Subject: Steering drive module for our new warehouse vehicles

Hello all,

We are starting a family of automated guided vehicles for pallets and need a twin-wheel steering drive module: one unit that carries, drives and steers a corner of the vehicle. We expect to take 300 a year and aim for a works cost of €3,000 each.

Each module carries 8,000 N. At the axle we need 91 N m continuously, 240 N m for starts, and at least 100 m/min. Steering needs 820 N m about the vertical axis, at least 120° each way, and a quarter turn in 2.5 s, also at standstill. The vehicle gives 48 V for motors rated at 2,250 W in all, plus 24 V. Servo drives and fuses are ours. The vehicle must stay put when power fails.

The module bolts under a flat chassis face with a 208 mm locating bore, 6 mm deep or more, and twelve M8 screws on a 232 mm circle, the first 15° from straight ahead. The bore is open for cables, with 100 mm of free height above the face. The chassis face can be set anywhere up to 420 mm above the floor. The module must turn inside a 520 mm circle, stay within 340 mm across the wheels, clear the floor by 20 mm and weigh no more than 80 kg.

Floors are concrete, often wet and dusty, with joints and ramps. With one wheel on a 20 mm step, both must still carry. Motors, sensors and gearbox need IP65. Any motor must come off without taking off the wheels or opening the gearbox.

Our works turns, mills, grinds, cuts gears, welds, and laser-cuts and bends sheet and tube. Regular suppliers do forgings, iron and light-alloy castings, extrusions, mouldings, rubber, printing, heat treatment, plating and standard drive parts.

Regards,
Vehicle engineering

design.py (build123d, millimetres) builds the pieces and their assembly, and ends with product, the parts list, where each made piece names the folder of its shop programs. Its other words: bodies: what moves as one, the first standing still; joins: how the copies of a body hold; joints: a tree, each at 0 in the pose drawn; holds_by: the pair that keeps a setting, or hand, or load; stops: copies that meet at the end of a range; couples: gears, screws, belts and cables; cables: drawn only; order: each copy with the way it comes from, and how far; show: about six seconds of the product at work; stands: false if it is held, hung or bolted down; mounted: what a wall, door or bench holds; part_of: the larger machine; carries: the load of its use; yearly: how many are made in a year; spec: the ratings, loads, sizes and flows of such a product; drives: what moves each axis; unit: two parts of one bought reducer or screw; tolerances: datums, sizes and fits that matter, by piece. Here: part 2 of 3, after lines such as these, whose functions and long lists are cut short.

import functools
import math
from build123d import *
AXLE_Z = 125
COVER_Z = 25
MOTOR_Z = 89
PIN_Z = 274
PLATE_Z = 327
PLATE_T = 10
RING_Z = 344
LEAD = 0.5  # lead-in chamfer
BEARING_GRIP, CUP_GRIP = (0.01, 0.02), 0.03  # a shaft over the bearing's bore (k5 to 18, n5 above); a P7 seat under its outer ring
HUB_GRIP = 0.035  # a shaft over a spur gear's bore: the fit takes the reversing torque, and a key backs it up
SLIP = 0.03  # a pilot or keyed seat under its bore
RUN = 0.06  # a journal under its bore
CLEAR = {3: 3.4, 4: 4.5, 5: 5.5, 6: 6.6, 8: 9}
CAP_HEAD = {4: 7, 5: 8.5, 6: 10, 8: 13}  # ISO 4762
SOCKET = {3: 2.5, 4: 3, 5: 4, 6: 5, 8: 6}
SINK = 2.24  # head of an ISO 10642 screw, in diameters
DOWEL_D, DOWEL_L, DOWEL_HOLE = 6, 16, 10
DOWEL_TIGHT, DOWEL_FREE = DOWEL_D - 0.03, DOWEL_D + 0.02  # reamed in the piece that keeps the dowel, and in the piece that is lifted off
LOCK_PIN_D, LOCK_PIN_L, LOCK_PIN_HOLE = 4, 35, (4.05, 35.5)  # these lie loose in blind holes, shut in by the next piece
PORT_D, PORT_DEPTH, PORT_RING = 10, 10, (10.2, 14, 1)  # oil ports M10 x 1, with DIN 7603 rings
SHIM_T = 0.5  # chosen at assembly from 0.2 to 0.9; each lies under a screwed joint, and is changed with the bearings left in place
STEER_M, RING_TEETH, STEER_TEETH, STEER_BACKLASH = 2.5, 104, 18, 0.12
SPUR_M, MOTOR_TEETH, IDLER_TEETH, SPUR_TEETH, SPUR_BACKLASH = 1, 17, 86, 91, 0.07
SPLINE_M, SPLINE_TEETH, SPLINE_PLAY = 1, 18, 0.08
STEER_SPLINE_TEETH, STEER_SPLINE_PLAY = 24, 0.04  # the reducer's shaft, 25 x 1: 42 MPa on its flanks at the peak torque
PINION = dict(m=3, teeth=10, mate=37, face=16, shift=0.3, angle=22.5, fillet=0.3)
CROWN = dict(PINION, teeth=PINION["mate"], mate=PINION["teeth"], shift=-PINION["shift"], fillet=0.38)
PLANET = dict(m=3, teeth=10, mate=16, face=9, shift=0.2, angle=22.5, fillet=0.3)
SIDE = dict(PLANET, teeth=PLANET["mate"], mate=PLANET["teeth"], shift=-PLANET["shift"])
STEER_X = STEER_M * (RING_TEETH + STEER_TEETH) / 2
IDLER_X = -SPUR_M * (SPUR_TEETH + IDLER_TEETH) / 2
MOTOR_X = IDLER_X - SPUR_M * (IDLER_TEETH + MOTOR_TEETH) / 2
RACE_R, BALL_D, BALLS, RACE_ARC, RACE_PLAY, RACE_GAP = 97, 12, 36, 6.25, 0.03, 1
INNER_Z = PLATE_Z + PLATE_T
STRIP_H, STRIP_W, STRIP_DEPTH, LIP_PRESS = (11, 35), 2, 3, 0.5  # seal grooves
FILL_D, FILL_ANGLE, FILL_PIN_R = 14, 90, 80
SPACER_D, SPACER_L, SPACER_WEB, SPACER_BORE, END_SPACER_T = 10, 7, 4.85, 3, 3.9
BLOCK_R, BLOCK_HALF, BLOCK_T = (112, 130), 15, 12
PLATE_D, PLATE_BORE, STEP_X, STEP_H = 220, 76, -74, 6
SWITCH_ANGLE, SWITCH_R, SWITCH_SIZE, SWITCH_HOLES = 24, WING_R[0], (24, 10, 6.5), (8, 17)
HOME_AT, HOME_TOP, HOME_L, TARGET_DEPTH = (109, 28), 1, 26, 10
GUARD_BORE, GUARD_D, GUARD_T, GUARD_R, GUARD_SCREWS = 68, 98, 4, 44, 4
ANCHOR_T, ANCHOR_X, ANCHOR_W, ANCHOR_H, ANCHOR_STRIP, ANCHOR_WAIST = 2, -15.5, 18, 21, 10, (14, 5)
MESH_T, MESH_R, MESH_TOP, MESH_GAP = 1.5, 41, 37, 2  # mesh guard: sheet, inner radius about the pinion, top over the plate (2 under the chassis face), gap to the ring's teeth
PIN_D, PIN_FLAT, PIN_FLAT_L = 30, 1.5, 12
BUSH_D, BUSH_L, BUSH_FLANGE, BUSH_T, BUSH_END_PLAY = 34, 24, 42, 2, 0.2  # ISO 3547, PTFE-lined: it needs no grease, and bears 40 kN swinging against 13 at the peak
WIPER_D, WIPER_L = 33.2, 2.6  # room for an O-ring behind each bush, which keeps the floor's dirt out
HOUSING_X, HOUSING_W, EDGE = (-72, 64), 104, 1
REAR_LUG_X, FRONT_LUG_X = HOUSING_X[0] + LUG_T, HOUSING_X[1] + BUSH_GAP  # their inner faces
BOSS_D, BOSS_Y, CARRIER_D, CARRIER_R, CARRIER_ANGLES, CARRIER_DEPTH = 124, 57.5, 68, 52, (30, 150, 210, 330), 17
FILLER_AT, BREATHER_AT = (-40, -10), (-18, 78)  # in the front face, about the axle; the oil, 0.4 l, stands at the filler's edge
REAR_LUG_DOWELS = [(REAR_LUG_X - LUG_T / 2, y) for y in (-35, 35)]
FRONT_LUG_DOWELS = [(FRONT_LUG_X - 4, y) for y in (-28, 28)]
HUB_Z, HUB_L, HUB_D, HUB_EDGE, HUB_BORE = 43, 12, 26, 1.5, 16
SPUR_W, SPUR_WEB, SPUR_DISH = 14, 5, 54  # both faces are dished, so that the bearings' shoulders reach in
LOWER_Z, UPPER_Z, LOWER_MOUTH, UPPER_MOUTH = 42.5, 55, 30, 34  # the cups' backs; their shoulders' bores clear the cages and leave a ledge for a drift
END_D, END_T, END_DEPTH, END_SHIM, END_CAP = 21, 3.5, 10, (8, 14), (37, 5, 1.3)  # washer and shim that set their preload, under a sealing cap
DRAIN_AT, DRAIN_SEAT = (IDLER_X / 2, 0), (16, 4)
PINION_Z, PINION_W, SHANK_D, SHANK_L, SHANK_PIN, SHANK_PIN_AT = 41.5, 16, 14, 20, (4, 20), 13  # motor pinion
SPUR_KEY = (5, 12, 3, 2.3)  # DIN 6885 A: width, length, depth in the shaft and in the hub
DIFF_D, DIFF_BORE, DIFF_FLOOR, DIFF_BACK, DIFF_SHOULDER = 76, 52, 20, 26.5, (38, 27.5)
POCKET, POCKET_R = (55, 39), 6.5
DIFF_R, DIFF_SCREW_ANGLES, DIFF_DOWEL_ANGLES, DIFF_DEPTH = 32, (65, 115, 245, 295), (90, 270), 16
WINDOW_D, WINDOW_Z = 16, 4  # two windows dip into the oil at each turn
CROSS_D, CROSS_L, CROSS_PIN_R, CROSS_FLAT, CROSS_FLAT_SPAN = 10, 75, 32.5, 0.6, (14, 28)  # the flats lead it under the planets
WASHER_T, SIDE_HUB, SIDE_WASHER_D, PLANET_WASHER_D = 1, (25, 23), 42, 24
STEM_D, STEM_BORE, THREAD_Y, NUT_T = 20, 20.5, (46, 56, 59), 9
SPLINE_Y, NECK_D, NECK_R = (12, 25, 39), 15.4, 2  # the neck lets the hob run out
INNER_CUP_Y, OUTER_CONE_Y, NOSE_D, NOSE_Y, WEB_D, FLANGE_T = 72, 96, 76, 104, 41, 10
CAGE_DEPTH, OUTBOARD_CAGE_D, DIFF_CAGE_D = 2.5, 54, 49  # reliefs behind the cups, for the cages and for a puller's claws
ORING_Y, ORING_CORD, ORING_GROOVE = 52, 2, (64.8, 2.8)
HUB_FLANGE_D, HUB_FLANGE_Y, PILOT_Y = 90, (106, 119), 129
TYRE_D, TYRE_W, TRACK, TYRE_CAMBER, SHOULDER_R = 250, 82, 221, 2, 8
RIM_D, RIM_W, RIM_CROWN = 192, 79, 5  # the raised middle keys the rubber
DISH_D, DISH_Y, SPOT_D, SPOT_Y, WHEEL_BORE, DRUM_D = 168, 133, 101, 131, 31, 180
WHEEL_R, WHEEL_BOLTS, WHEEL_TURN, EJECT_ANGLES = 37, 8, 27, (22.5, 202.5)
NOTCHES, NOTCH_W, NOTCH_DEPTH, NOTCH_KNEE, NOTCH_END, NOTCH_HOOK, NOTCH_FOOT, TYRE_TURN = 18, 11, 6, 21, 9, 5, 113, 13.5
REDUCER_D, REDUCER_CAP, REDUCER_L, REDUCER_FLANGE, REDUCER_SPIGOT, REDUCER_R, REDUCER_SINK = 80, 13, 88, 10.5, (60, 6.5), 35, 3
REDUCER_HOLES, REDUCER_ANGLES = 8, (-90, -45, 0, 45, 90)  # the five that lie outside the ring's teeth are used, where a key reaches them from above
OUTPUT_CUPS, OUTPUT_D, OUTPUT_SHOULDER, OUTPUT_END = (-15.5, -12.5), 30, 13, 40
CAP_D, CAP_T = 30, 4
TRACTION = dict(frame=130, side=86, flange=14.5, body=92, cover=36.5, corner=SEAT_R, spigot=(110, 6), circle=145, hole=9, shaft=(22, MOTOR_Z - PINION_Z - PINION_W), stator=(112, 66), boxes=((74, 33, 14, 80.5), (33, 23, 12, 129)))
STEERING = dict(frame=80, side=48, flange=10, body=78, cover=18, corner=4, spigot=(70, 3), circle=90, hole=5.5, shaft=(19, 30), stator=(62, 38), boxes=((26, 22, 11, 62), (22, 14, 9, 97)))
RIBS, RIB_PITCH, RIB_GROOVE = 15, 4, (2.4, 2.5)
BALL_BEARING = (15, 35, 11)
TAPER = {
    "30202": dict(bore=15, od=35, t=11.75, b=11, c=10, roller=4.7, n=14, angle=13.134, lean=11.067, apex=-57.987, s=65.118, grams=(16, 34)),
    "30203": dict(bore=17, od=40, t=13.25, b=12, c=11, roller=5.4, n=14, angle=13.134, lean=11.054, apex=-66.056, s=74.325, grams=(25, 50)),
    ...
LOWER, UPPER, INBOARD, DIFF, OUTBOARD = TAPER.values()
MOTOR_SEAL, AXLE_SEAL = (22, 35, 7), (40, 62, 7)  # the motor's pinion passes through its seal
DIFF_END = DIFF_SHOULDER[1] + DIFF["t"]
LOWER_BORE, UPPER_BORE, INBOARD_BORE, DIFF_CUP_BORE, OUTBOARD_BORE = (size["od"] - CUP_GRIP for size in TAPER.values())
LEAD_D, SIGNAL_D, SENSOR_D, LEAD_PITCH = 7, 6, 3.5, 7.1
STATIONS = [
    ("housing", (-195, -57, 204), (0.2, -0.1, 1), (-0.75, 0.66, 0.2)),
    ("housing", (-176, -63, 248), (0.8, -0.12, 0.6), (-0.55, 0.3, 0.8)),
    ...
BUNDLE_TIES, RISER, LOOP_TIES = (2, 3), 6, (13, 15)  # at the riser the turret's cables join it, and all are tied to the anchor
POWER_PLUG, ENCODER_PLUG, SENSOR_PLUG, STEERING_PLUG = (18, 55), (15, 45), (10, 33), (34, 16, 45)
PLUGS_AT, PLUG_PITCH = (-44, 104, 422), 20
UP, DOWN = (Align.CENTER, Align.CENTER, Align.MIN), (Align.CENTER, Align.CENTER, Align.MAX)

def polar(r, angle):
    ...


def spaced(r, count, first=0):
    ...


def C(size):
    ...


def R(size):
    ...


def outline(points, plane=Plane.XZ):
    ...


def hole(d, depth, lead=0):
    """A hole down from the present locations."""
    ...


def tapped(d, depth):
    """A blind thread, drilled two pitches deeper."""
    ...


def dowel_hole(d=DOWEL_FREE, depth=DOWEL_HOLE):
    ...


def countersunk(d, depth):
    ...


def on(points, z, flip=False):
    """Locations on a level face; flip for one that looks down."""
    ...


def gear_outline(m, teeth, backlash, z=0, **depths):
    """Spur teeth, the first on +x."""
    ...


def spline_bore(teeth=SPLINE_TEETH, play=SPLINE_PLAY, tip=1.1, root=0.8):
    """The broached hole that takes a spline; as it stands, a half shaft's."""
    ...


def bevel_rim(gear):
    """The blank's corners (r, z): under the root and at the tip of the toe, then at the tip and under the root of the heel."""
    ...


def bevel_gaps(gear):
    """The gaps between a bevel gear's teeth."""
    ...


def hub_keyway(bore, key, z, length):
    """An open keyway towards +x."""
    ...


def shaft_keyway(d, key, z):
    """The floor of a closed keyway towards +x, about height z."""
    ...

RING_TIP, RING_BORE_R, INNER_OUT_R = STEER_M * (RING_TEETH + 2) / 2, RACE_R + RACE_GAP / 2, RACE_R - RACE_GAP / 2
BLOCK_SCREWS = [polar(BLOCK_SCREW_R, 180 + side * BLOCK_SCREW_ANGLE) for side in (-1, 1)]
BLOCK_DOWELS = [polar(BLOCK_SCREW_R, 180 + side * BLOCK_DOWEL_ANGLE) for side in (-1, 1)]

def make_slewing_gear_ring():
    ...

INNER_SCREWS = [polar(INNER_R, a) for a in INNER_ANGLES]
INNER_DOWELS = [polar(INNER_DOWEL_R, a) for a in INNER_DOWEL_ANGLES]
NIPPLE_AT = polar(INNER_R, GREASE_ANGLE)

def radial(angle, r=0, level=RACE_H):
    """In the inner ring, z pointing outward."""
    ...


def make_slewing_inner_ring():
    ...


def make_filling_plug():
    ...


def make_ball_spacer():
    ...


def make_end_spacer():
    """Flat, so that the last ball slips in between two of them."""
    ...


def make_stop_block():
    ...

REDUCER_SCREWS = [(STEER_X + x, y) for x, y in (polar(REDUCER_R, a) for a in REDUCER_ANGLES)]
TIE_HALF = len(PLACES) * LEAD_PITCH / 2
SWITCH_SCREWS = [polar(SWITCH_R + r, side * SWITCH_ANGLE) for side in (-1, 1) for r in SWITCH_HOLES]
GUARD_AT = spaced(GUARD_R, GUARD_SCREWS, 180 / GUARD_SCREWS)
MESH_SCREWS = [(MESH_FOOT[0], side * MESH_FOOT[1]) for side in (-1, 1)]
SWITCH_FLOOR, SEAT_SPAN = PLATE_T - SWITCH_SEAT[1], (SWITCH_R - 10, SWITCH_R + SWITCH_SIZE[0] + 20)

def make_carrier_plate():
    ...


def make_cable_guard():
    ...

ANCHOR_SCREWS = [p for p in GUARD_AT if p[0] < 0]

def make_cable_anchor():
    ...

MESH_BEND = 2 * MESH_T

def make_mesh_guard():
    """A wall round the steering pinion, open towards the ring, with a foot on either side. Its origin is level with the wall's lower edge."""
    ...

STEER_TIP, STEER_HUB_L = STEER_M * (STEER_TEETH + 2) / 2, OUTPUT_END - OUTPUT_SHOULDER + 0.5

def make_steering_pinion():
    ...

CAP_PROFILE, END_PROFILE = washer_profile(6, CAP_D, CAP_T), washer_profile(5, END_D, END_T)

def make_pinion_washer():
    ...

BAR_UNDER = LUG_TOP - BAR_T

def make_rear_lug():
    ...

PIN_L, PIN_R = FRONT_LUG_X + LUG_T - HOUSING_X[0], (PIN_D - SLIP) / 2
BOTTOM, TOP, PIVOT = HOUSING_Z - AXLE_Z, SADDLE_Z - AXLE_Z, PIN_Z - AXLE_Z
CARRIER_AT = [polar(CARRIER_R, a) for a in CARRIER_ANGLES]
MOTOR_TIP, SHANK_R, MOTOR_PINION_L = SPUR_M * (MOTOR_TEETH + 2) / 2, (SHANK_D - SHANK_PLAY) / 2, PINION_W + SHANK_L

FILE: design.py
MOTOR_PINION_PROFILE = [(0, 0), (MOTOR_TIP, 0, C(LEAD)), (MOTOR_TIP, PINION_W, C(LEAD)), (SHANK_R, PINION_W), (SHANK_R, MOTOR_PINION_L, C(LEAD)), (0, MOTOR_PINION_L)]


def make_motor_pinion():
    with BuildPart() as pinion:
        extrude(gear_outline(SPUR_M, MOTOR_TEETH, SPUR_BACKLASH, tip=1.1), MOTOR_PINION_L)
        revolve(outline(MOTOR_PINION_PROFILE), Axis.Z, mode=Mode.INTERSECT)
        with Locations((0, 0, PINION_W + SHANK_PIN_AT)):
            Cylinder(SHANK_PIN[0] / 2, 2 * SHANK_D, rotation=(0, 90, 0), mode=Mode.SUBTRACT)
    return pinion.part


RIM_FACES, WEB_FACES = (((HUB_L - width) / 2, (HUB_L + width) / 2) for width in (SPUR_W, SPUR_WEB))
SPUR_HUB_L = UPPER_Z + UPPER["t"] - UPPER["b"] - HUB_Z  # the spur gear is pressed home against the upper cone


def spur_profile(teeth, hub_l):
    """The turned blank, before its dishes are sunk."""
    tip, dish, (low, high) = SPUR_M * (teeth + 2) / 2, SPUR_DISH / 2, RIM_FACES
    flat = HUB_D / 2 if hub_l > high else dish
    return [(HUB_BORE / 2, 0, C(LEAD)), (dish, 0), (dish, low), (tip, low, C(LEAD)), (tip, high, C(LEAD)), (dish, high), (flat, hub_l), (HUB_BORE / 2, hub_l, C(LEAD))]


def spur_wheel(teeth, hub_l):
    with BuildPart() as gear:
        extrude(gear_outline(SPUR_M, teeth, SPUR_BACKLASH, z=RIM_FACES[0], tip=1.1), max(SPUR_W, hub_l - RIM_FACES[0]))
        revolve(outline(spur_profile(teeth, hub_l)), Axis.Z, mode=Mode.INTERSECT)
        for face, web in zip((0, hub_l), WEB_FACES):
            edge = face + math.copysign(HUB_EDGE, web - face)
            revolve(outline([(HUB_D / 2 - HUB_EDGE, face), (HUB_D / 2, edge), (HUB_D / 2, web), (SPUR_DISH / 2, web), (SPUR_DISH / 2, face)]), Axis.Z, mode=Mode.SUBTRACT)
        hub_keyway(HUB_BORE, SPUR_KEY, 0, hub_l)
    return gear.part


def make_spur_gear():
    return spur_wheel(SPUR_TEETH, SPUR_HUB_L)


def make_idler_gear():
    return spur_wheel(IDLER_TEETH, HUB_L)


def seat(bore):
    """The radius of a shaft in a bearing's bore."""
    return (bore + BEARING_GRIP[bore > 18]) / 2


KEYED_R = (HUB_BORE + HUB_GRIP) / 2
IDLER_PROFILE = [(0, -BALL_BEARING[2]), (seat(BALL_BEARING[0]), -BALL_BEARING[2], C(LEAD)), (seat(BALL_BEARING[0]), 0), (KEYED_R, 0), (KEYED_R, HUB_L), (seat(BALL_BEARING[0]), HUB_L), (seat(BALL_BEARING[0]), HUB_L + BALL_BEARING[2], C(LEAD)), (0, HUB_L + BALL_BEARING[2])]


def make_idler_shaft():
    with BuildPart() as shaft:
        revolve(outline(IDLER_PROFILE), Axis.Z)
        extrude(shaft_keyway(HUB_BORE, SPUR_KEY, HUB_L / 2), SPUR_KEY[0], mode=Mode.SUBTRACT)
    return shaft.part


# ---------------------------------------------------------------- bevel drive and differential: z runs out from the middle of the axle

HUB_FAR = AXLE_Z - HUB_Z
KEY_MIDDLE = HUB_FAR - HUB_L / 2
HUB_NEAR, HEAD_BACK, SHAFT_END = HUB_FAR - SPUR_HUB_L, AXLE_Z - UPPER_Z - UPPER["t"], AXLE_Z - LOWER_Z + LOWER["t"] - SHIM_T
_, PINION_TOE, PINION_HEEL, PINION_BACK = bevel_rim(PINION)
COLLAR_R = UPPER["bore"] / 2 + 3
BEVEL_SHAFT_PROFILE = [(0, PINION_TOE[1]), PINION_TOE, PINION_HEEL, PINION_BACK, (COLLAR_R, HEAD_BACK), (seat(UPPER["bore"]), HEAD_BACK), (seat(UPPER["bore"]), HUB_NEAR - 0.1 - LEAD),
                       (KEYED_R, HUB_NEAR - 0.1), (KEYED_R, HUB_FAR), (seat(LOWER["bore"]), HUB_FAR), (seat(LOWER["bore"]), SHAFT_END, C(LEAD)), (0, SHAFT_END)]


def make_bevel_pinion_shaft():
    with BuildPart() as shaft:
        revolve(outline(BEVEL_SHAFT_PROFILE), Axis.Z)
        add(bevel_gaps(PINION), mode=Mode.SUBTRACT)
        extrude(shaft_keyway(HUB_BORE, SPUR_KEY, KEY_MIDDLE), SPUR_KEY[0], mode=Mode.SUBTRACT)
        with on([(0, 0)], SHAFT_END):
            tapped(5, END_DEPTH)
    return shaft.part


def make_end_washer():
    with BuildPart() as washer:
        revolve(outline(END_PROFILE), Axis.Z)
    return washer.part


# Crown wheel and case end alike: a shoulder, the bearing's seat, and inside the bores for half shaft and side gear.
TRUNNION = [(DIFF_SHOULDER[0] / 2, DIFF_BACK), (DIFF_SHOULDER[0] / 2, DIFF_SHOULDER[1]), (seat(DIFF["bore"]), DIFF_SHOULDER[1]), (seat(DIFF["bore"]), DIFF_END, C(LEAD)),
            (STEM_BORE / 2, DIFF_END, C(1)), (STEM_BORE / 2, SIDE_HUB[1] + 0.5), (SIDE_HUB[0] / 2, SIDE_HUB[1] + 0.5), (SIDE_HUB[0] / 2, DIFF_FLOOR, C(LEAD))]
CROWN_RIM = bevel_rim(CROWN)
CROWN_PROFILE = [(DIFF_D / 2, DIFF_FLOOR), (DIFF_D / 2, CROWN_RIM[0][1], C(LEAD)), *CROWN_RIM, (CROWN_RIM[3][0], DIFF_BACK, C(4)), *TRUNNION]
DIFF_SCREWS = [polar(DIFF_R, a) for a in DIFF_SCREW_ANGLES]
DIFF_DOWELS = [polar(DIFF_R, a) for a in DIFF_DOWEL_ANGLES]


def make_crown_wheel():
    with BuildPart() as crown:
        revolve(outline(CROWN_PROFILE), Axis.Z)
        with on(DIFF_SCREWS, DIFF_BACK):
            countersunk(6, DIFF_BACK - DIFF_FLOOR)
        with on(DIFF_DOWELS, DIFF_BACK):
            hole(DOWEL_FREE, DIFF_BACK - DIFF_FLOOR)
        add(bevel_gaps(CROWN), mode=Mode.SUBTRACT)
    return crown.part


DIFF_CASE_PROFILE = [(DIFF_BORE / 2, DIFF_FLOOR), (DIFF_BORE / 2, -DIFF_FLOOR, C(LEAD)), ((DIFF_D - SLIP) / 2, -DIFF_FLOOR, C(0.8)), ((DIFF_D - SLIP) / 2, DIFF_BACK, C(2)), *TRUNNION]
POCKET_OUTLINE = [(x * POCKET[0] / 2, y * POCKET[1] / 2, R(POCKET_R)) for x, y in ((-1, -1), (1, -1), (1, 1), (-1, 1))]


def make_differential_case():
    with BuildPart() as case:
        revolve(outline(DIFF_CASE_PROFILE), Axis.Z)
        extrude(outline(POCKET_OUTLINE, Plane.XY), DIFF_FLOOR, both=True, mode=Mode.SUBTRACT)
        Cylinder(CROSS_D / 2, 2 * DIFF_D, rotation=(0, 90, 0), mode=Mode.SUBTRACT)
        with Locations((0, 0, WINDOW_Z)):
            Cylinder(WINDOW_D / 2, 2 * DIFF_D, rotation=(90, 0, 0), mode=Mode.SUBTRACT)
        with on(DIFF_SCREWS, -DIFF_FLOOR, True):
            tapped(6, DIFF_DEPTH)
        with on(DIFF_DOWELS, -DIFF_FLOOR, True):
            dowel_hole(DOWEL_TIGHT)
        with on([(CROSS_PIN_R, 0)], -DIFF_FLOOR, True):
            dowel_hole(*LOCK_PIN_HOLE)
    return case.part


CROSS_R = (CROSS_D - SLIP) / 2
CROSS_PROFILE = [(0, -CROSS_L / 2), (CROSS_R, -CROSS_L / 2, C(LEAD)), (CROSS_R, CROSS_L / 2, C(LEAD)), (0, CROSS_L / 2)]


def make_cross_pin():
    with BuildPart() as pin:
        revolve(outline(CROSS_PROFILE), Axis.Z)
        with Locations((0, 0, CROSS_PIN_R)):
            Cylinder(LOCK_PIN_HOLE[0] / 2, CROSS_D, rotation=(90, 0, 0), mode=Mode.SUBTRACT)
        with Locations(*[(0, CROSS_D / 2 - CROSS_FLAT, side * sum(CROSS_FLAT_SPAN) / 2) for side in (-1, 1)]):  # on the side that carries no load
            Box(CROSS_D, CROSS_D, CROSS_FLAT_SPAN[1] - CROSS_FLAT_SPAN[0], align=(Align.CENTER, Align.MIN, Align.CENTER), mode=Mode.SUBTRACT)
    return pin.part


END_PLAY = 0.04
SIDE_RIM, SIDE_BACK, SIDE_BORE_R = bevel_rim(SIDE), DIFF_FLOOR - WASHER_T - END_PLAY, SPLINE_M * (SPLINE_TEETH / 2 - 0.8) - 0.2
SIDE_PROFILE = [(SIDE_BORE_R, SIDE_RIM[0][1]), *SIDE_RIM, (SIDE_WASHER_D / 2, SIDE_BACK), ((SIDE_HUB[0] - RUN) / 2, SIDE_BACK), ((SIDE_HUB[0] - RUN) / 2, SIDE_HUB[1], C(LEAD)), (SIDE_BORE_R, SIDE_HUB[1])]


def make_side_gear():
    with BuildPart() as gear:
        revolve(outline(SIDE_PROFILE), Axis.Z)
        add(bevel_gaps(SIDE), mode=Mode.SUBTRACT)
        extrude(outline(spline_bore(), Plane.XY), DIFF_BACK, mode=Mode.SUBTRACT)
    return gear.part


PLANET_RIM, PLANET_BACK = bevel_rim(PLANET), POCKET[0] / 2 - WASHER_T - END_PLAY
PLANET_PROFILE = [(CROSS_D / 2 + 0.01, PLANET_RIM[0][1], C(0.3)), *PLANET_RIM, (PLANET_WASHER_D / 2 - 0.5, PLANET_BACK), (CROSS_D / 2 + 0.01, PLANET_BACK, C(LEAD))]


def make_planet_bevel():
    with BuildPart() as gear:
        revolve(outline(PLANET_PROFILE), Axis.Z)
        add(bevel_gaps(PLANET), mode=Mode.SUBTRACT)
    return gear.part


SIDE_WASHER, PLANET_WASHER = (SIDE_HUB[0] + 0.6, SIDE_WASHER_D, WASHER_T), (CROSS_D + 0.4, PLANET_WASHER_D, WASHER_T)


def flat_ring(bore, d, t):
    with BuildPart() as ring:
        with BuildSketch():
            Circle(d / 2)
            Circle(bore / 2, mode=Mode.SUBTRACT)
        extrude(amount=t)
    return ring.part


def make_side_washer():
    return flat_ring(*SIDE_WASHER)


def make_planet_washer():
    return flat_ring(*PLANET_WASHER)


# ---------------------------------------------------------------- axle and wheels: z runs out from the middle of the axle

CARRIER_NEAR, CARRIER_OUT_R, OUTER_CUP_Y = DIFF_END - DIFF["c"], (CARRIER_D - SLIP) / 2, OUTER_CONE_Y - OUTBOARD["t"]
FLANGE_Y = BOSS_Y + SHIM_T
CARRIER_PROFILE = [(DIFF_CUP_BORE / 2, CARRIER_NEAR, C(LEAD)), (CARRIER_OUT_R, CARRIER_NEAR, C(1)), (CARRIER_OUT_R, FLANGE_Y), (BOSS_D / 2, FLANGE_Y, C(LEAD)), (BOSS_D / 2, FLANGE_Y + FLANGE_T, C(1)), (NOSE_D / 2, FLANGE_Y + FLANGE_T, R(4)),
                   (NOSE_D / 2, NOSE_Y, C(1)), (OUTBOARD_BORE / 2, NOSE_Y, C(0.6)), (OUTBOARD_BORE / 2, OUTER_CUP_Y), (OUTBOARD_CAGE_D / 2, OUTER_CUP_Y), (OUTBOARD_CAGE_D / 2, OUTER_CUP_Y - CAGE_DEPTH),
                   (WEB_D / 2, OUTER_CUP_Y - CAGE_DEPTH), (WEB_D / 2, INNER_CUP_Y), (INBOARD_BORE / 2, INNER_CUP_Y),
                   (INBOARD_BORE / 2, DIFF_END + CAGE_DEPTH, C(LEAD)), (DIFF_CAGE_D / 2, DIFF_END + CAGE_DEPTH), (DIFF_CAGE_D / 2, DIFF_END), (DIFF_CUP_BORE / 2, DIFF_END)]


def make_bearing_carrier():
    with BuildPart() as carrier:
        revolve(outline(CARRIER_PROFILE), Axis.Z)
        with BuildSketch(Plane.XZ):
            with Locations((ORING_GROOVE[0] / 2, ORING_Y)):
                Rectangle(5, ORING_GROOVE[1], align=(Align.MIN, Align.CENTER))
        revolve(axis=Axis.Z, mode=Mode.SUBTRACT)
        with on(CARRIER_AT, FLANGE_Y + FLANGE_T):
            hole(CLEAR[8], FLANGE_T)
    return carrier.part


DIFF_SHIM = (CARRIER_D + 1, BOSS_D - 1, SHIM_T)


def make_differential_shim():
    """Under a carrier's flange: the two together set the differential's preload, and their difference the backlash."""
    with BuildPart() as shim:
        add(flat_ring(*DIFF_SHIM))
        with on(CARRIER_AT, SHIM_T):
            hole(CLEAR[8], SHIM_T)
    return shim.part


STEM_R, PILOT_R, THREAD_D, THREAD_PITCH, THREAD_RELIEF_D = (STEM_D - RUN) / 2, (WHEEL_BORE - RUN) / 2, INBOARD["bore"], 1.5, 22.7
HALF_SHAFT_PROFILE = [(0, SPLINE_Y[0]), (STEM_R, SPLINE_Y[0], C(1)), (STEM_R, THREAD_Y[0]), (THREAD_D / 2, THREAD_Y[0], C(1.2)), (THREAD_D / 2, THREAD_Y[2]), (seat(INBOARD["bore"]), THREAD_Y[2] + 0.5), (seat(INBOARD["bore"]), OUTER_CUP_Y - 2, R(1)),
                      (seat(OUTBOARD["bore"]), OUTER_CUP_Y - 2, C(1)), (seat(OUTBOARD["bore"]), OUTER_CONE_Y), (AXLE_SEAL[0] / 2, OUTER_CONE_Y, C(1)), (AXLE_SEAL[0] / 2, HUB_FLANGE_Y[0], R(1)),
                      (HUB_FLANGE_D / 2, HUB_FLANGE_Y[0], C(LEAD)), (HUB_FLANGE_D / 2, HUB_FLANGE_Y[1], C(LEAD)), (PILOT_R, HUB_FLANGE_Y[1]), (PILOT_R, PILOT_Y, C(1)), (0, PILOT_Y)]
WHEEL_AT = spaced(WHEEL_R, WHEEL_BOLTS)


def make_half_shaft():
    with BuildPart() as shaft:
        revolve(outline(HALF_SHAFT_PROFILE), Axis.Z)
        for d, (_, first, last), corner in ((NECK_D, SPLINE_Y, [R(NECK_R)]), (THREAD_RELIEF_D, THREAD_Y, [])):
            revolve(outline([(d / 2, first, *corner), (d / 2 + 3, first), (d / 2 + 3, last), (d / 2, last, *corner)]), Axis.Z, mode=Mode.SUBTRACT)
        with BuildSketch(Plane.XY.offset(SPLINE_Y[0])):
            Circle(STEM_D)
            add(gear_outline(SPLINE_M, SPLINE_TEETH, SPLINE_PLAY, tip=1.1), mode=Mode.SUBTRACT)
        extrude(amount=SPLINE_Y[1] + NECK_R - SPLINE_Y[0], mode=Mode.SUBTRACT)
        with on(WHEEL_AT, HUB_FLANGE_Y[1]):
            hole(8, HUB_FLANGE_Y[1] - HUB_FLANGE_Y[0])
    return shaft.part


RIM_Y = (TRACK - RIM_W) / 2, (TRACK + RIM_W) / 2
BEAD = [(RIM_D / 2, RIM_W / 2), (RIM_D / 2, RIM_W / 2 - 3), (RIM_D / 2 + RIM_CROWN, RIM_W / 2 - 3 - 2 * RIM_CROWN)]
TYRE_SEAT = [(r, -w) for r, w in BEAD] + BEAD[::-1]
RIM_PROFILE = [(DRUM_D / 2, RIM_Y[0], C(1)), *[(r, TRACK / 2 + w) for r, w in TYRE_SEAT], (DISH_D / 2, RIM_Y[1], C(2)), (DISH_D / 2, DISH_Y, R(5)), (SPOT_D / 2, DISH_Y, C(0.6)), (SPOT_D / 2, SPOT_Y, R(0.8)),
               (WHEEL_BORE / 2, SPOT_Y, C(LEAD)), (WHEEL_BORE / 2, HUB_FLANGE_Y[1], C(1)), (DRUM_D / 2, HUB_FLANGE_Y[1], R(8))]
EJECT_AT = [polar(WHEEL_R + 1, a) for a in EJECT_ANGLES]


def make_rim():
    with BuildPart() as rim:
        revolve(outline(RIM_PROFILE), Axis.Z)
        for d, points in ((CLEAR[8], WHEEL_AT), (6, EJECT_AT)):
            with on(points, SPOT_Y):
                hole(d, SPOT_Y - HUB_FLANGE_Y[1])
    return rim.part


def tyre_body(solid=False):
    """The tyre about its middle plane; solid fills the room of the rim."""
    tread, half = TYRE_D / 2, TYRE_W / 2
    side = [(NOTCH_FOOT - 6, half, R(20)), (tread - TYRE_CAMBER, half - 1.5, R(SHOULDER_R)), (tread, half / 3, R(120))]
    floor = [(NOTCH_FOOT, half + 1), (tread - NOTCH_DEPTH - 1, half - 7, R(14)), (tread - NOTCH_DEPTH, 0)]
    inner = [(0, RIM_W / 2), (0, -RIM_W / 2)] if solid else TYRE_SEAT[-2:0:-1]
    with BuildPart(mode=Mode.PRIVATE) as notch:
        t = NOTCH_W / 2
        path = [(t, half + 2), (-t, half + 2), (-t, NOTCH_KNEE, R(8)), (NOTCH_HOOK - t, NOTCH_END - 1, R(3)), (NOTCH_HOOK + t - 1, NOTCH_END + 3, R(3)), (t, NOTCH_KNEE + 1, R(5))]
        extrude(outline(path, Plane.YZ.offset(NOTCH_FOOT - 2)), tread, dir=(1, 0, 0))
        revolve(outline([(0, half + 3), (NOTCH_FOOT - 3, half + 3), *floor, (0, 0)]).rotate(Axis.Z, 90), Axis.Z, mode=Mode.SUBTRACT)
    rows = notch.part, Rot(0, 0, 180 / NOTCHES) * mirror(notch.part, Plane.XY)
    with BuildPart() as tyre:
        revolve(outline([BEAD[0], *inner, TYRE_SEAT[0], *[(r, -w, c) for r, w, c in side], *side[::-1]]).rotate(Axis.Z, 5), Axis.Z)
        add([Rot(0, 0, 360 * k / NOTCHES) * row for row in rows for k in range(NOTCHES)], mode=Mode.SUBTRACT)
    return tyre.part


def make_tyre():
    return tyre_body()


# ---------------------------------------------------------------- bought units: a servo's shaft points along +z from its flange


def servo_section(servo):
    half, side = servo["frame"] / 2, servo["side"] / 2
    corner = [(half, side, C(0.8)), (side, side, R((half - side) * 0.4)), (side, half, C(0.8))]
    return [(*polar(math.hypot(x, y), math.degrees(math.atan2(y, x)) + 90 * k), c) for k in range(4) for x, y, c in corner]


def servo_case(servo, ribs):
    half, seam = servo["frame"] / 2, servo["flange"] + servo["body"]
    length = seam + servo["cover"]
    with BuildPart() as case:
        extrude(outline(servo_section(servo), Plane.XY), -length)
        with BuildSketch(Plane.XY.offset(-seam)):  # seam under the rear cover
            Rectangle(3 * half, 3 * half)
            Rectangle(2 * half - 1, 2 * half - 1, mode=Mode.SUBTRACT)
        extrude(amount=0.6, mode=Mode.SUBTRACT)
        with BuildSketch():
            RectangleRounded(2 * half, 2 * half, servo["corner"])
        extrude(amount=-servo["flange"])
        Cylinder((servo["spigot"][0] - SLIP) / 2, servo["spigot"][1], align=UP)
        chamfer(case.edges().group_by(Axis.Z)[-1], LEAD)
        with on(spaced(servo["circle"] / 2, 4, 45), 0):
            hole(servo["hole"], servo["flange"])
        if ribs:
            with on([((k - (ribs - 1) / 2) * RIB_PITCH, side * half) for k in range(ribs) for side in (-1, 1)], -servo["flange"]):
                Box(RIB_GROOVE[0], 2 * RIB_GROOVE[1], servo["body"], align=DOWN, mode=Mode.SUBTRACT)
        screws = [p for turn in (0, 90, 180, 270) for p in [polar(half, turn + 28)]]
        with on(screws, -length, True):  # the rear cover's screws
            hole(half / 7, 5)
        with on(screws, 5 - length, True):
            Cylinder(half / 18, 3, align=UP)
        for width, height, out, z in servo["boxes"]:  # terminal cover and signal outlet, with their screws
            extrude(outline([(-half, -z - height / 2), (-half - out, -z - height / 2, C(out * 0.5)), (-half - out, -z + height / 2, C(out * 0.3)), (-half, -z + height / 2)]), width / 2, both=True)
            heads = [Pos(-half - out * 0.4, y * (width / 2 - height / 9), -z + k * height * 0.29) * Rot(0, -90, 0) for y in (-1, 1) for k in (-1, 1)]
            with Locations(*heads):
                Cylinder(height / 7, out, align=UP, mode=Mode.SUBTRACT)
                Cylinder(height / 12, 2.5, align=UP)
        with on([(0, 0)], -servo["flange"]):  # rooms of the stator, and of brake and encoder
            hole(servo["stator"][0], servo["body"] - 16)
        with on([(0, 0)], 8 - seam):
            hole(servo["stator"][0] - 8, servo["cover"] + 1)
        with on([(0, 0)], servo["spigot"][1]):
            hole(servo["shaft"][0] + RUN, seam)
    return case.part


def servo_stator(servo):
    outer, inner = servo["stator"]
    with BuildPart() as stator:
        with on([(0, 0)], -servo["flange"] - 3):
            Cylinder(outer / 2, servo["body"] - 22, align=DOWN)
            hole(inner, servo["body"])
    return stator.part


def servo_shaft(servo):
    d, out = servo["shaft"]
    first, last, end = -servo["flange"] - END_PLAY, 16 - servo["flange"] - servo["body"] + END_PLAY, 9 - servo["flange"] - servo["body"] - servo["cover"]
    r = servo["stator"][1] / 2 - 0.5
    return outline([(0, end), (d / 2, end), (d / 2, last), (d / 2 + 4, last), (d / 2 + 4, last + 9), (r, last + 9), (r, first - 9), (d / 2 + 4, first - 9), (d / 2 + 4, first), (d / 2, first), (d / 2, out, C(1)), (0, out)])


def make_traction_rotor():
    with BuildPart() as rotor:
        revolve(servo_shaft(TRACTION), Axis.Z)
        with on([(0, 0)], TRACTION["shaft"][1]):  # the motor's maker cuts its usual 22 shaft short, reams it for a shank pinion and drills it for the pin
            hole(SHANK_D, SHANK_L + 1, LEAD)
        with Locations((0, 0, TRACTION["shaft"][1] - SHANK_PIN_AT)):
            Cylinder(SHANK_PIN[0] / 2, 2 * SHANK_PIN[1], rotation=(0, 90, 0), mode=Mode.SUBTRACT)
    return rotor.part


def make_steering_rotor():
    with BuildPart() as rotor:
        revolve(servo_shaft(STEERING), Axis.Z)
    return rotor.part


def servo_insert(servo, first, last):
    """Brake or encoder, in the rear room between these depths."""
    with BuildPart() as unit:
        with on([(0, 0)], 8 - servo["flange"] - servo["body"] - first):
            Cylinder(servo["stator"][0] / 2 - 4, last - first, align=DOWN)
            hole(servo["shaft"][0] + 1, last - first)
    return unit.part


REDUCER_ROOM, INPUT_D, OUTPUT_COLLAR, SUN = (64, 54), 40, 38, (6.4, 13)
CLAMP_AT, CLAMP_HOLE, BUNG_Y = (13.8, 4, -70), 9, 30  # the head of the hub's clamping screw, and the hole for its key
STEERING_SCREWS = spaced(STEERING["circle"] / 2, 4, 45)


def make_reducer_cap():
    """With the seats of both output bearings."""
    r, mouth, (low, high), (spigot, top) = DIFF["od"] / 2, DIFF_CAGE_D / 2, OUTPUT_CUPS, REDUCER_SPIGOT
    bore, sleeve, end, lid = (OUTPUT_COLLAR + RUN) / 2, REDUCER_ROOM[0] / 2, low - DIFF["c"], high + DIFF["t"] + 0.5
    with BuildPart() as cap:
        revolve(outline([(r, end), (sleeve, end), (sleeve, -REDUCER_CAP), (REDUCER_D / 2, -REDUCER_CAP), (REDUCER_D / 2, 0), ((spigot - SLIP) / 2, 0), ((spigot - SLIP) / 2, top, C(LEAD)),
                         (bore, top), (bore, lid), (r, lid), (r, high), (mouth, high), (mouth, low), (r, low)]), Axis.Z)
        with on(spaced(REDUCER_R, REDUCER_HOLES), 0):
            hole(6, REDUCER_CAP - 1)
    return cap.part


def make_reducer_body():
    with BuildPart() as body:
        with BuildSketch(Plane.XY.offset(-REDUCER_L)) as flange:
            Rectangle(REDUCER_D, REDUCER_D)
            chamfer(flange.vertices(), 3)
        extrude(amount=REDUCER_FLANGE)
        with on([(0, 0)], -REDUCER_CAP):
            Cylinder(REDUCER_D / 2, REDUCER_L - REDUCER_CAP, align=DOWN)
            hole(REDUCER_ROOM[0], REDUCER_ROOM[1] - REDUCER_CAP)
            hole(INPUT_D + RUN, REDUCER_L)
        with on([(0, 0)], -REDUCER_L, True):
            hole(STEERING["spigot"][0], STEERING["spigot"][1] + 0.5, LEAD)
        with on(STEERING_SCREWS, -REDUCER_L, True):
            hole(5, REDUCER_FLANGE)
        with Locations(Pos(*CLAMP_AT) * Rot(90, 0, 0)):
            hole(CLAMP_HOLE, REDUCER_D)
        plugs = [Rot(0, 0, 90 * k) * Pos(REDUCER_D / 2, 0, -REDUCER_CAP - 6) * Rot(0, 90, 0) for k in range(4)]
        with BuildSketch(*plugs):  # flush grease plugs
            Circle(4.6)
            Circle(4, mode=Mode.SUBTRACT)
            RegularPolygon(1.7, 6)
        extrude(amount=-2, mode=Mode.SUBTRACT)
    return body.part


def make_reducer_output():
    r, drum, collar, low, high = OUTPUT_D / 2, REDUCER_ROOM[0] / 2 - 1, OUTPUT_COLLAR / 2, OUTPUT_CUPS[0] - DIFF["t"], OUTPUT_CUPS[1] + DIFF["t"]
    floor, top = END_PLAY - REDUCER_ROOM[1], REDUCER_SPIGOT[1] + 1
    with BuildPart() as output:
        revolve(outline([(0, floor + SUN[1]), (SUN[0] / 2 + RUN, floor + SUN[1]), (SUN[0] / 2 + RUN, floor), (drum, floor), (drum, low - 1), (collar, low - 1), (collar, low), (r, low), (r, high),
                         (collar, high), (collar, top), (r, top, R(2)), (r, OUTPUT_SHOULDER), (0, OUTPUT_SHOULDER)]), Axis.Z)
        extrude(gear_outline(SPLINE_M, STEER_SPLINE_TEETH, STEER_SPLINE_PLAY, z=OUTPUT_SHOULDER, tip=0.45, root=0.65), OUTPUT_END - OUTPUT_SHOULDER)
        with on([(0, 0)], OUTPUT_END):
            hole(6, 14)
    return output.part


def make_reducer_input():
    """Clamping hub with the first sun."""
    with BuildPart() as hub:
        low, high = STEERING["spigot"][1] + 2 - REDUCER_L, -REDUCER_ROOM[1] - 0.5
        revolve(outline([(0, low), (INPUT_D / 2, low), (INPUT_D / 2, high), (SUN[0] / 2, high), (SUN[0] / 2, high + SUN[1]), (0, high + SUN[1])]), Axis.Z)
        with on([(0, 0)], low, True):
            hole(STEERING["shaft"][0], STEERING["shaft"][1] - 4.5, LEAD)
            Box(INPUT_D, 1, STEERING["shaft"][1] - 6, align=(Align.MIN, Align.CENTER, Align.MAX), mode=Mode.SUBTRACT)
        with Locations(Pos(*CLAMP_AT) * Rot(-90, 0, 0)):
            hole(CLEAR[4], CLAMP_AT[1])
            hole(4, INPUT_D)
            Cylinder(4, INPUT_D, align=UP, mode=Mode.SUBTRACT)
    return hub.part


def make_reducer_bung(length=6, squeeze=0.6):
    with BuildPart() as bung:
        Cylinder((CLAMP_HOLE + squeeze) / 2, length, align=UP)
        chamfer(bung.edges().filter_by(GeomType.CIRCLE), 0.8)
    return bung.part


def make_limit_switch():
    """Flat inductive switch; its face looks along -x."""
    with BuildPart() as switch:
        Box(*SWITCH_SIZE, align=(Align.MIN, Align.CENTER, Align.MIN))
        chamfer(switch.edges().filter_by(Axis.X).group_by(Axis.Z)[-1], 0.6)
        with on([(x, 0) for x in SWITCH_HOLES], SWITCH_SIZE[2]):
            countersunk(3, SWITCH_SIZE[2])
    return switch.part


def make_home_sensor():
    with BuildPart() as sensor:
        Cylinder(4, HOME_L, align=DOWN)
        chamfer(sensor.edges().filter_by(GeomType.CIRCLE), LEAD)
    return sensor.part

def round_plug(size, pins, pin_d):
    """Its cable enters at the origin."""
    (d, length), mouth = size, size[0] / 2 - 2
    with BuildPart() as plug:
        revolve(outline([(0, 0), (d / 3, 0), (d / 2 - 1, length / 3), (d / 2 - 1, length * 2 / 3), (d / 2, length * 2 / 3), (d / 2, length, C(LEAD)), (mouth, length), (mouth, length - d / 2), (0, length - d / 2)]), Axis.Z)
        with on([(0, mouth)], length):
            Box(1.2, 1.6, d / 2, align=DOWN)  # key
        with on(spaced(mouth * 0.6 * (pins > 1), pins, 270), length - d / 2):
            Cylinder(pin_d / 2, d / 2 - 1, align=UP)
    return plug.part


def make_steering_plug(pitch=7, pin_d=3.6, depth=12):
    width, thick, length = STEERING_PLUG
    with BuildPart() as plug:
        with BuildSketch():
            RectangleRounded(width, thick, 4)
        extrude(amount=length)
        with BuildSketch(Plane.XY.offset(length)) as mouth:
            Rectangle(width - 4, thick - 4)
            chamfer(mouth.vertices().group_by(Axis.X)[0], 3)  # key
        extrude(amount=-depth, mode=Mode.SUBTRACT)
        with Locations((0, 0, length - depth)), GridLocations(pitch, 0, 4, 1):
            Cylinder(pin_d / 2, depth - 2, align=UP)
    return plug.part


# ---------------------------------------------------------------- standard parts


def key_socket(af, z, depth):
    with BuildSketch(Plane.XY.offset(z - depth)) as socket:
        RegularPolygon(af / 2, 6, major_radius=False)
    extrude(socket.sketch, depth, mode=Mode.SUBTRACT)


@functools.cache
def make_screw(kind, d, length):
    shank = [(0, -length), (d / 2, -length, C(0.1 * d))]
    head, top = {
        "ISO4762": lambda: ([(d / 2, 0), (CAP_HEAD[d] / 2, 0), (CAP_HEAD[d] / 2, d, C(0.1 * d))], d),
        "ISO10642": lambda: ([(d / 2, -0.62 * d), (SINK * d / 2, 0)], 0),
        "ISO4026": lambda: ([(d / 2, 0)], 0),
    }[kind]()
    with BuildPart() as screw:
        revolve(outline([*shank, *head, (0, top)]), Axis.Z)
        key_socket(SOCKET[d] if kind == "ISO4762" else round(0.6 * d), top, 0.45 * d)
    return screw.part


def make_wheel_bolt(d=8, length=25, af=13, height=8.1, flange=18):
    with BuildPart() as bolt:
        with BuildSketch():
            RegularPolygon(af / 2, 6, major_radius=False)
        extrude(amount=height)
        Cone(0.475 * af + 1.732 * height, 0.475 * af, height, align=UP, mode=Mode.INTERSECT)
        revolve(outline([(0, -length), (d / 2, -length, C(1)), (d / 2, 0), (flange / 2, 0), (flange / 2, 1.2), (af / 2 - 0.1, 2.3), (0, 2.3)]), Axis.Z)
    return bolt.part


def make_oil_plug(length=8, collar=14):
    with BuildPart() as plug:
        revolve(outline([(0, -length), (PORT_D / 2, -length, C(0.7)), (PORT_D / 2, 0), (collar / 2, 0), (collar / 2, 3, C(LEAD)), (0, 3)]), Axis.Z)
        key_socket(5, 3, 5)
    return plug.part


def hex_fitting(af, height, profile):
    with BuildPart() as fitting:
        with BuildSketch():
            RegularPolygon(af / 2, 6, major_radius=False, rotation=30)
        extrude(amount=height)
        revolve(outline(profile), Axis.Z)
    return fitting.part


def make_breather():
    return hex_fitting(14, 5, [(0, -8), (PORT_D / 2, -8, C(0.7)), (PORT_D / 2, 7), (6.5, 7), (6.5, 13, R(2)), (0, 13)])


def make_grease_nipple():
    return hex_fitting(7, 3, [(0, -5.5), (3, -5.5, C(0.6)), (3, 3), (2.45, 4.4), (2.45, 5.8), (3.25, 6.8), (3.25, 7.9), (1.6, 10.5), (0, 10.5)])


def make_sensor_nut():
    with BuildPart() as nut:
        with BuildSketch():
            RegularPolygon(6.5, 6, major_radius=False)
            Circle(4, mode=Mode.SUBTRACT)
        extrude(amount=4)
    return nut.part


def make_locknut(d=38):
    with BuildPart() as nut:
        revolve(outline([(THREAD_D / 2, 0), (d / 2, 0), (d / 2, NUT_T - 2), (d / 2 - 3, NUT_T), (THREAD_D / 2, NUT_T)]), Axis.Z)
        with PolarLocations(d / 2, 4):
            Box(4, 5, NUT_T, align=UP, mode=Mode.SUBTRACT)
    return nut.part


@functools.cache
def make_dowel(d, length):
    with BuildPart() as pin:
        Cylinder(d / 2, length, align=UP)
        chamfer(pin.edges().filter_by(GeomType.CIRCLE), 0.1 * d)
    return pin.part


def make_key(key):
    with BuildPart() as bar:
        with BuildSketch():
            SlotOverall(key[1], key[0])
        extrude(amount=key[0])
        chamfer(bar.edges().filter_by(Plane.XY), 0.3)
    return bar.part


def make_ball():
    with BuildPart() as ball:
        Sphere(BALL_D / 2)
    return ball.part


def make_o_ring(inner, outer):
    """In the middle of its room, which squeezes it by a fifth."""
    with BuildPart() as ring:
        Torus((inner + outer) / 4, ORING_CORD / 2)
    return ring.part


def make_pivot_bush():
    with BuildPart() as bush:
        revolve(outline([(PIN_D / 2, -BUSH_L), (BUSH_D / 2, -BUSH_L, C(LEAD)), (BUSH_D / 2, 0), (BUSH_FLANGE / 2, 0), (BUSH_FLANGE / 2, BUSH_T), (PIN_D / 2, BUSH_T, R(0.9 * BUSH_T))]), Axis.Z)
    return bush.part


def make_spring_pin(wall=0.8, lead=0.75, slot=0.48):
    d, length = SHANK_PIN
    with BuildPart() as pin:
        with Locations((0, 0, -length / 2)):
            Cylinder(d / 2, length)
            chamfer(pin.edges().filter_by(GeomType.CIRCLE), lead, wall / 2)
            Cylinder(d / 2 - wall, length, mode=Mode.SUBTRACT)
        with Locations((0, -d / 2, -length / 2)):
            Box(slot, d, length, mode=Mode.SUBTRACT)
    return pin.part


def make_sealing_cap():
    d, width, wall = END_CAP
    with BuildPart() as cap:
        revolve(outline([(0, 0), (d / 2, 0, C(LEAD)), (d / 2, width, C(LEAD)), (d / 2 - 2, width), (d / 2 - 2, wall), (0, wall)]), Axis.Z)
    return cap.part


def make_slewing_seal():
    low, half = INNER_OUT_R - STRIP_DEPTH, STRIP_W / 2
    with BuildPart() as seal:
        revolve(outline([(low, -half), (INNER_OUT_R, -half), (INNER_OUT_R, -0.2), (RING_BORE_R + LIP_PRESS, half - 0.6), (RING_BORE_R + LIP_PRESS, half), (low, half)]), Axis.Z)
    return seal.part


def make_shaft_seal(d, od, w, dust_lip=False):
    """The open side, with the spring, faces the oil at +z."""
    r, h = d / 2, (od - d) / 2
    ring = [(0.93, 0), (1, 0.1), (1, 0.9), (0.93, 1), (0.76, 1), (0.72, 0.95), (0.72, 0.28)]
    lip = [(0.3, 0.28), (0.25, 0.42), (0.3, 0.56), (0.3, 0.76), (0.36, 0.8), (0.36, 0.88), (0.3, 0.95), (0.23, 0.95), (0, 0.72), (0.205, 0.28), *[(0.21, 0.18), (0, 0.1), (0, 0.04)] * dust_lip, (0.22, 0)]
    with BuildPart() as seal:
        revolve(outline([(r + a * h, b * w) for a, b in ring] + [(r + a * w, b * w) for a, b in lip]), Axis.Z)
    return seal.part


def make_ball_bearing_ring(outer):
    bore, od, w = BALL_BEARING
    split = bore + 0.45 * (od - bore)
    return flat_ring(split + 0.1, od, w) if outer else flat_ring(bore, split, w)


def make_cup(size):
    """A taper roller bearing's outer ring, its back on z = 0."""
    slope = math.tan(math.radians(size["angle"]))
    with BuildPart() as cup:
        revolve(outline([(0.04 - size["apex"] * slope, 0), (size["od"] / 2, 0, R(0.8)), (size["od"] / 2, size["c"]), (0.04 + (size["c"] - size["apex"]) * slope, size["c"])]), Axis.Z)
    return cup.part


def make_cone(size):
    """The inner ring with its rollers, its back on z = t."""
    t, b, roller = size["t"], size["b"], size["roller"]
    half = math.radians(size["angle"] - size["lean"])
    slope, long = math.tan(math.radians(size["lean"]) - half), 0.68 * b
    low, high = t - 0.87 * b, t - 0.19 * b
    r_low, r_high = ((z - size["apex"]) * slope + 0.1 for z in (low, high))
    with BuildPart() as cone:
        revolve(outline([(size["bore"] / 2, t - b), (r_low + 0.12 * roller, t - b), (r_low + 0.12 * roller, low), (r_low, low), (r_high, high), (r_high + 0.35 * roller, high), (r_high + 0.35 * roller, t), (size["bore"] / 2, t, R(0.8))]), Axis.Z)
        with Locations(*[Rot(0, 0, 360 * (k + 0.5) / size["n"]) * Pos(0, 0, size["apex"]) * Rot(0, size["lean"], 0) * Pos(0, 0, size["s"]) for k in range(size["n"])]):
            Cone((size["s"] - long / 2) * math.tan(half), (size["s"] + long / 2) * math.tan(half), long)
    return cone.part


def make_cable_tie(loop, head, width=3.6):
    """A strap drawn round that outline, with its head at that point."""
    inside = outline(loop, Plane.XY)
    with BuildPart() as tie:
        with BuildSketch():
            add(inside)
            offset(amount=1.2)
            with Locations(head):
                RectangleRounded(6.4, 6.4, 1.2)
            add(inside, mode=Mode.SUBTRACT)
        extrude(amount=width / 2, both=True)
    return tie.part


def make_bundle_tie():
    a, b = 1.5 * LEAD_PITCH, LEAD_PITCH
    return make_cable_tie([(x * a, y * b, R(LEAD_D / 2)) for x, y in ((-1, -1), (1, -1), (1, 1), (-1, 1))], (-a / 2, b + 2.5), 4.8)


def make_harness_tie(anchored):
    """Round all the cables, and round the anchor's waist as well."""
    p, r, back = LEAD_PITCH, R(LEAD_D / 2), STATIONS[RISER][1][0] - ANCHOR_X + ANCHOR_T
    side = [(back, -p), (back, p)] if anchored else [(1.5 * p, -p, r), (1.5 * p, p, r)]
    return make_cable_tie([*side, (-1.6 * p, p, r), (-2.1 * p, p / 2, r), (-2.1 * p, -1.1 * p, r), (-p, -2 * p, r), (p, -2 * p, r)], (0, -2 * p - 2.5))


def make_plate_tie():
    """Round the flat run, and through two holes in the plate."""
    low, high = -LEAD_PITCH / 2, LEAD_PITCH / 2 + PLATE_T
    return make_cable_tie([(-TIE_HALF, low, R(LEAD_D / 2)), (TIE_HALF, low, R(LEAD_D / 2)), (TIE_HALF, high), (-TIE_HALF, high)], (0, high + 3.2))


def make_motor_tie():
    """Round the traction motor's rear cover and the bundle at its corner."""
    half, side = TRACTION["frame"] / 2 + 0.02, TRACTION["side"] / 2
    loop = [(side, -half), (half, -side), (half, side), (side, half), (-side, half), (-half, side), (-half, -20), (-half - 4.5, -side - 13, R(6)), (-side - 9, -half - 7, R(6)), (-20, -half)]
    return make_cable_tie(loop, (-side + 4, half + 2.5), 4.8)


# ---------------------------------------------------------------- where the pieces stand


def meshing(turn, teeth, mate):
    """The turn of a spur gear that lies on the -x side of one which is turned so far."""
    return (180 - turn) * teeth / mate + 180 / mate


FLIP = Rot(180, 0, 0)
AXLE = Pos(0, 0, AXLE_Z)
SIDES = [AXLE * Rot(90, 0, 0), AXLE * Rot(-90, 0, 0)]  # right (-y) and left (+y), z outward
TURNED = [SIDES[0] * Rot(0, 0, WHEEL_TURN), SIDES[1] * Rot(0, 0, -WHEEL_TURN)]
PLANETS = [TURNED[0] * Rot(0, side * 90, 0) * Rot(0, 0, 90) for side in (1, -1)]
BEVEL_TURN = 90 - 180 / PINION["teeth"] - (90 + WHEEL_TURN) * CROWN["teeth"] / PINION["teeth"]
IDLER_TURN = meshing(BEVEL_TURN, SPUR_TEETH, IDLER_TEETH)
ROTOR_TURN = meshing(IDLER_TURN, IDLER_TEETH, MOTOR_TEETH)
BEVEL_SHAFT, IDLER = Rot(0, 0, BEVEL_TURN), Pos(IDLER_X, 0, 0) * Rot(0, 0, IDLER_TURN)
ROTOR = Pos(MOTOR_X, 0, 0) * Rot(0, 0, ROTOR_TURN)
MOTOR = Pos(MOTOR_X, 0, MOTOR_Z) * FLIP
REDUCER = Pos(STEER_X, 0, PLATE_Z)
OUTPUT = REDUCER * Rot(0, 0, 180 / STEER_TEETH)
STEER_MOTOR = REDUCER * Pos(0, 0, -REDUCER_L) * Rot(0, 0, -90)
INNER = Pos(0, 0, INNER_Z)
BALL_TURNS = [360 * (BALLS - 1 - k) / BALLS for k in range(BALLS)]  # how far each has rolled on from the filling hole
SPACER_TURNS, END_TURNS = [turn - 180 / BALLS for turn in BALL_TURNS[:-2]], [-180 / BALLS, 180 / BALLS]
SPACER_R = RACE_R * math.cos(math.pi / BALLS)  # a cupped spacer lies on the line between its two balls
ROCK = math.degrees(math.asin(BAR_UNDER / math.hypot(HOUSING_W / 2 - EDGE, TOP - PIVOT)) - math.atan2(TOP - PIVOT, HOUSING_W / 2 - EDGE))


def at(points, z, flip=False):
    return [Pos(x, y, z) * Rot(180 * flip, 0, 0) for x, y in points]


def height(z):
    return Pos(0, 0, z)


def station(k):
    _, middle, heading, across = STATIONS[k]
    heading = Vector(heading).normalized()
    return Plane(middle, x_dir=Vector(across) - heading * heading.dot(Vector(across)), z_dir=heading)


# The plugs lie in rows, so many pitches to the side and up: red, black, white and earth; both encoders; steering; brake, both switches and home sensor.
PLUG_ROWS = {"Harness plug": [(-1, 0), (0, 0), (0, 1), (1, 1)], "Encoder plug": [(-1, 1), (-1, -1)], "Steering plug": [(0.4, -1)], "Sensor plug": [(0.9, 0), (2, 0.7), (2, -0.7), (2, 0)]}
PLUGS = {name: [Pos(PLUGS_AT) * Pos(x * PLUG_PITCH, 0, z * PLUG_PITCH) * Rot(-90, 0, 0) for x, z in rows] for name, rows in PLUG_ROWS.items()}

if __name__ == "__main__":
    ball, spacer, end_spacer, slewing_seal, limit_switch, bush = make_ball(), make_ball_spacer(), make_end_spacer(), make_slewing_seal(), make_limit_switch(), make_pivot_bush()
    spur_key, side_gear, planet, side_washer, planet_washer = make_key(SPUR_KEY), make_side_gear(), make_planet_bevel(), make_side_washer(), make_planet_washer()
    carrier, half_shaft, rim, tyre, wheel_bolt, locknut, o_ring = make_bearing_carrier(), make_half_shaft(), make_rim(), make_tyre(), make_wheel_bolt(), make_locknut(), make_o_ring(ORING_GROOVE[0], CARRIER_D)
    cups, cones = ({name: make(size) for name, size in TAPER.items()} for make in (make_cup, make_cone))
    outer_ring, inner_ring, axle_seal, oil_plug, diff_shim = make_ball_bearing_ring(True), make_ball_bearing_ring(False), make_shaft_seal(*AXLE_SEAL, dust_lip=True), make_oil_plug(), make_differential_shim()
    dowel, long_dowel, bundle_tie, loop_tie, port_ring = make_dowel(DOWEL_D, DOWEL_L), make_dowel(LOCK_PIN_D, LOCK_PIN_L), make_bundle_tie(), make_harness_tie(False), flat_ring(*PORT_RING)
    idler_bearings = [IDLER * height(HUB_Z - BALL_BEARING[2]), IDLER * height(HUB_Z + HUB_L)]
    lower, upper, shaft_end = BEVEL_SHAFT * height(LOWER_Z) * FLIP, BEVEL_SHAFT * height(UPPER_Z), BEVEL_SHAFT * height(AXLE_Z - SHAFT_END) * FLIP
    output_bearings = [REDUCER * height(OUTPUT_CUPS[0]) * FLIP, REDUCER * height(OUTPUT_CUPS[1])]
    lug_bores = [Pos(x, 0, PIN_Z) * Rot(0, turn, 0) for x, turn in ((REAR_LUG_X, 90), (FRONT_LUG_X, -90))]
    wiper, power_plug, encoder_plug, sensor_plug = make_o_ring(2 * PIN_R, WIPER_D), round_plug(POWER_PLUG, 1, 5.7), round_plug(ENCODER_PLUG, 12, 0.6), round_plug(SENSOR_PLUG, 3, 1)
    filler, breather = (AXLE * Pos(HOUSING_X[1], *place) * Rot(0, 90, 0) for place in (FILLER_AT, BREATHER_AT))
    drain = Pos(*DRAIN_AT, COVER_Z + DRAIN_SEAT[1]) * FLIP
    assembly = Compound(children=[
        height(RING_Z) * make_slewing_gear_ring(),  # Slewing gear ring-1
        height(RING_Z - BLOCK_T) * make_stop_block(),  # Stop block-1
        *[p * make_screw("ISO4762", 6, 16) for p in at(BLOCK_SCREWS, RING_Z - BLOCK_T + 6, True)],  # Block screw
        *[p * dowel for p in at(BLOCK_DOWELS, RING_Z - DOWEL_L / 2)],  # Block dowel
        at([HOME_AT], RING_Z, True)[0] * make_screw("ISO4762", 5, 8),  # Home target-1
        INNER * make_slewing_inner_ring(),  # Slewing inner ring-1
        *[INNER * radial(FILL_ANGLE - turn, RACE_R) * ball for turn in BALL_TURNS],  # Ball
        *[INNER * radial(FILL_ANGLE - turn, SPACER_R) * Rot(90, 0, 0) * spacer for turn in SPACER_TURNS],  # Ball spacer
        *[INNER * radial(FILL_ANGLE - turn, RACE_R - 0.2) * Rot(90, 0, 0) * height(-END_SPACER_T / 2) * end_spacer for turn in END_TURNS],  # End spacer
        INNER * radial(FILL_ANGLE) * make_filling_plug(),  # Filling plug-1
        INNER * Pos(*polar(FILL_PIN_R, FILL_ANGLE), 0) * long_dowel,  # Plug pin-1
        *[INNER * height(z) * slewing_seal for z in STRIP_H],  # Slewing seal
        Pos(*NIPPLE_AT, PLATE_Z) * FLIP * make_grease_nipple(),  # Grease nipple-1
        height(PLATE_Z) * make_carrier_plate(),  # Carrier plate-1
        *[p * make_screw("ISO4762", 6, 16) for p in at(INNER_SCREWS, PLATE_Z + STEP_H, True)],  # Ring screw
        *[p * dowel for p in at(INNER_DOWELS, INNER_Z - DOWEL_L / 2) + at(REAR_LUG_DOWELS + FRONT_LUG_DOWELS, PLATE_Z - DOWEL_L / 2)],  # Plate dowel
        INNER * make_cable_guard(),  # Cable guard-1
        INNER * height(GUARD_T) * make_cable_anchor(),  # Cable anchor-1
        *[INNER * Pos(*p, GUARD_T + ANCHOR_T * (p in ANCHOR_SCREWS)) * make_screw("ISO4762", 4, 12) for p in GUARD_AT],  # Guard screw
        *[Rot(0, 0, side * SWITCH_ANGLE) * Pos(SWITCH_R, 0, PLATE_Z + SWITCH_FLOOR) * limit_switch for side in (-1, 1)],  # Limit switch
        *[p * make_screw("ISO10642", 3, 12) for p in at(SWITCH_SCREWS, PLATE_Z + SWITCH_FLOOR + SWITCH_SIZE[2])],  # Switch screw
        Pos(*HOME_AT, INNER_Z + HOME_TOP) * make_home_sensor(),  # Home sensor-1
        Pos(*HOME_AT, PLATE_Z - 4) * make_sensor_nut(),  # Sensor nut-1
        REDUCER * make_reducer_cap(),  # Reducer cap-1
        REDUCER * make_reducer_body(),  # Reducer body-1
        OUTPUT * make_reducer_output(),  # Reducer output-1
        *[p * cups["32006"] for p in output_bearings],  # Reducer cup
        *[p * cones["32006"] for p in output_bearings],  # Reducer cone
        REDUCER * make_reducer_input(),  # Reducer input-1
        REDUCER * Pos(*CLAMP_AT) * Rot(-90, 0, 0) * make_screw("ISO4762", 4, 12),  # Clamping screw-1
        REDUCER * Pos(CLAMP_AT[0], BUNG_Y, CLAMP_AT[2]) * Rot(-90, 0, 0) * make_reducer_bung(),  # Reducer bung-1
        *[p * make_screw("ISO4762", 6, 16) for p in at(REDUCER_SCREWS, INNER_Z - REDUCER_SINK)],  # Reducer screw
        STEER_MOTOR * servo_case(STEERING, 0),  # Steering motor case-1
        STEER_MOTOR * servo_stator(STEERING),  # Steering motor stator-1
        STEER_MOTOR * servo_insert(STEERING, 4, 18),  # Steering motor encoder-1
        STEER_MOTOR * make_steering_rotor(),  # Steering motor rotor-1
        *[STEER_MOTOR * p * make_screw("ISO4762", 5, 20) for p in at(STEERING_SCREWS, -STEERING["flange"], True)],  # Steering motor screw
        OUTPUT * height(OUTPUT_SHOULDER) * make_steering_pinion(),  # Steering pinion-1
        OUTPUT * height(OUTPUT_SHOULDER + STEER_HUB_L) * make_pinion_washer(),  # Pinion washer-1
        OUTPUT * height(OUTPUT_SHOULDER + STEER_HUB_L + CAP_T) * make_screw("ISO10642", 6, 16),  # Pinion screw-1
        INNER * height(MESH_BEND) * make_mesh_guard(),  # Mesh guard-1
        *[p * make_screw("ISO4762", 4, 10) for p in at(MESH_SCREWS, INNER_Z + MESH_T)],  # Mesh screw
        Pos(REAR_LUG_X, 0, PIN_Z) * make_rear_lug(),  # Rear lug-1
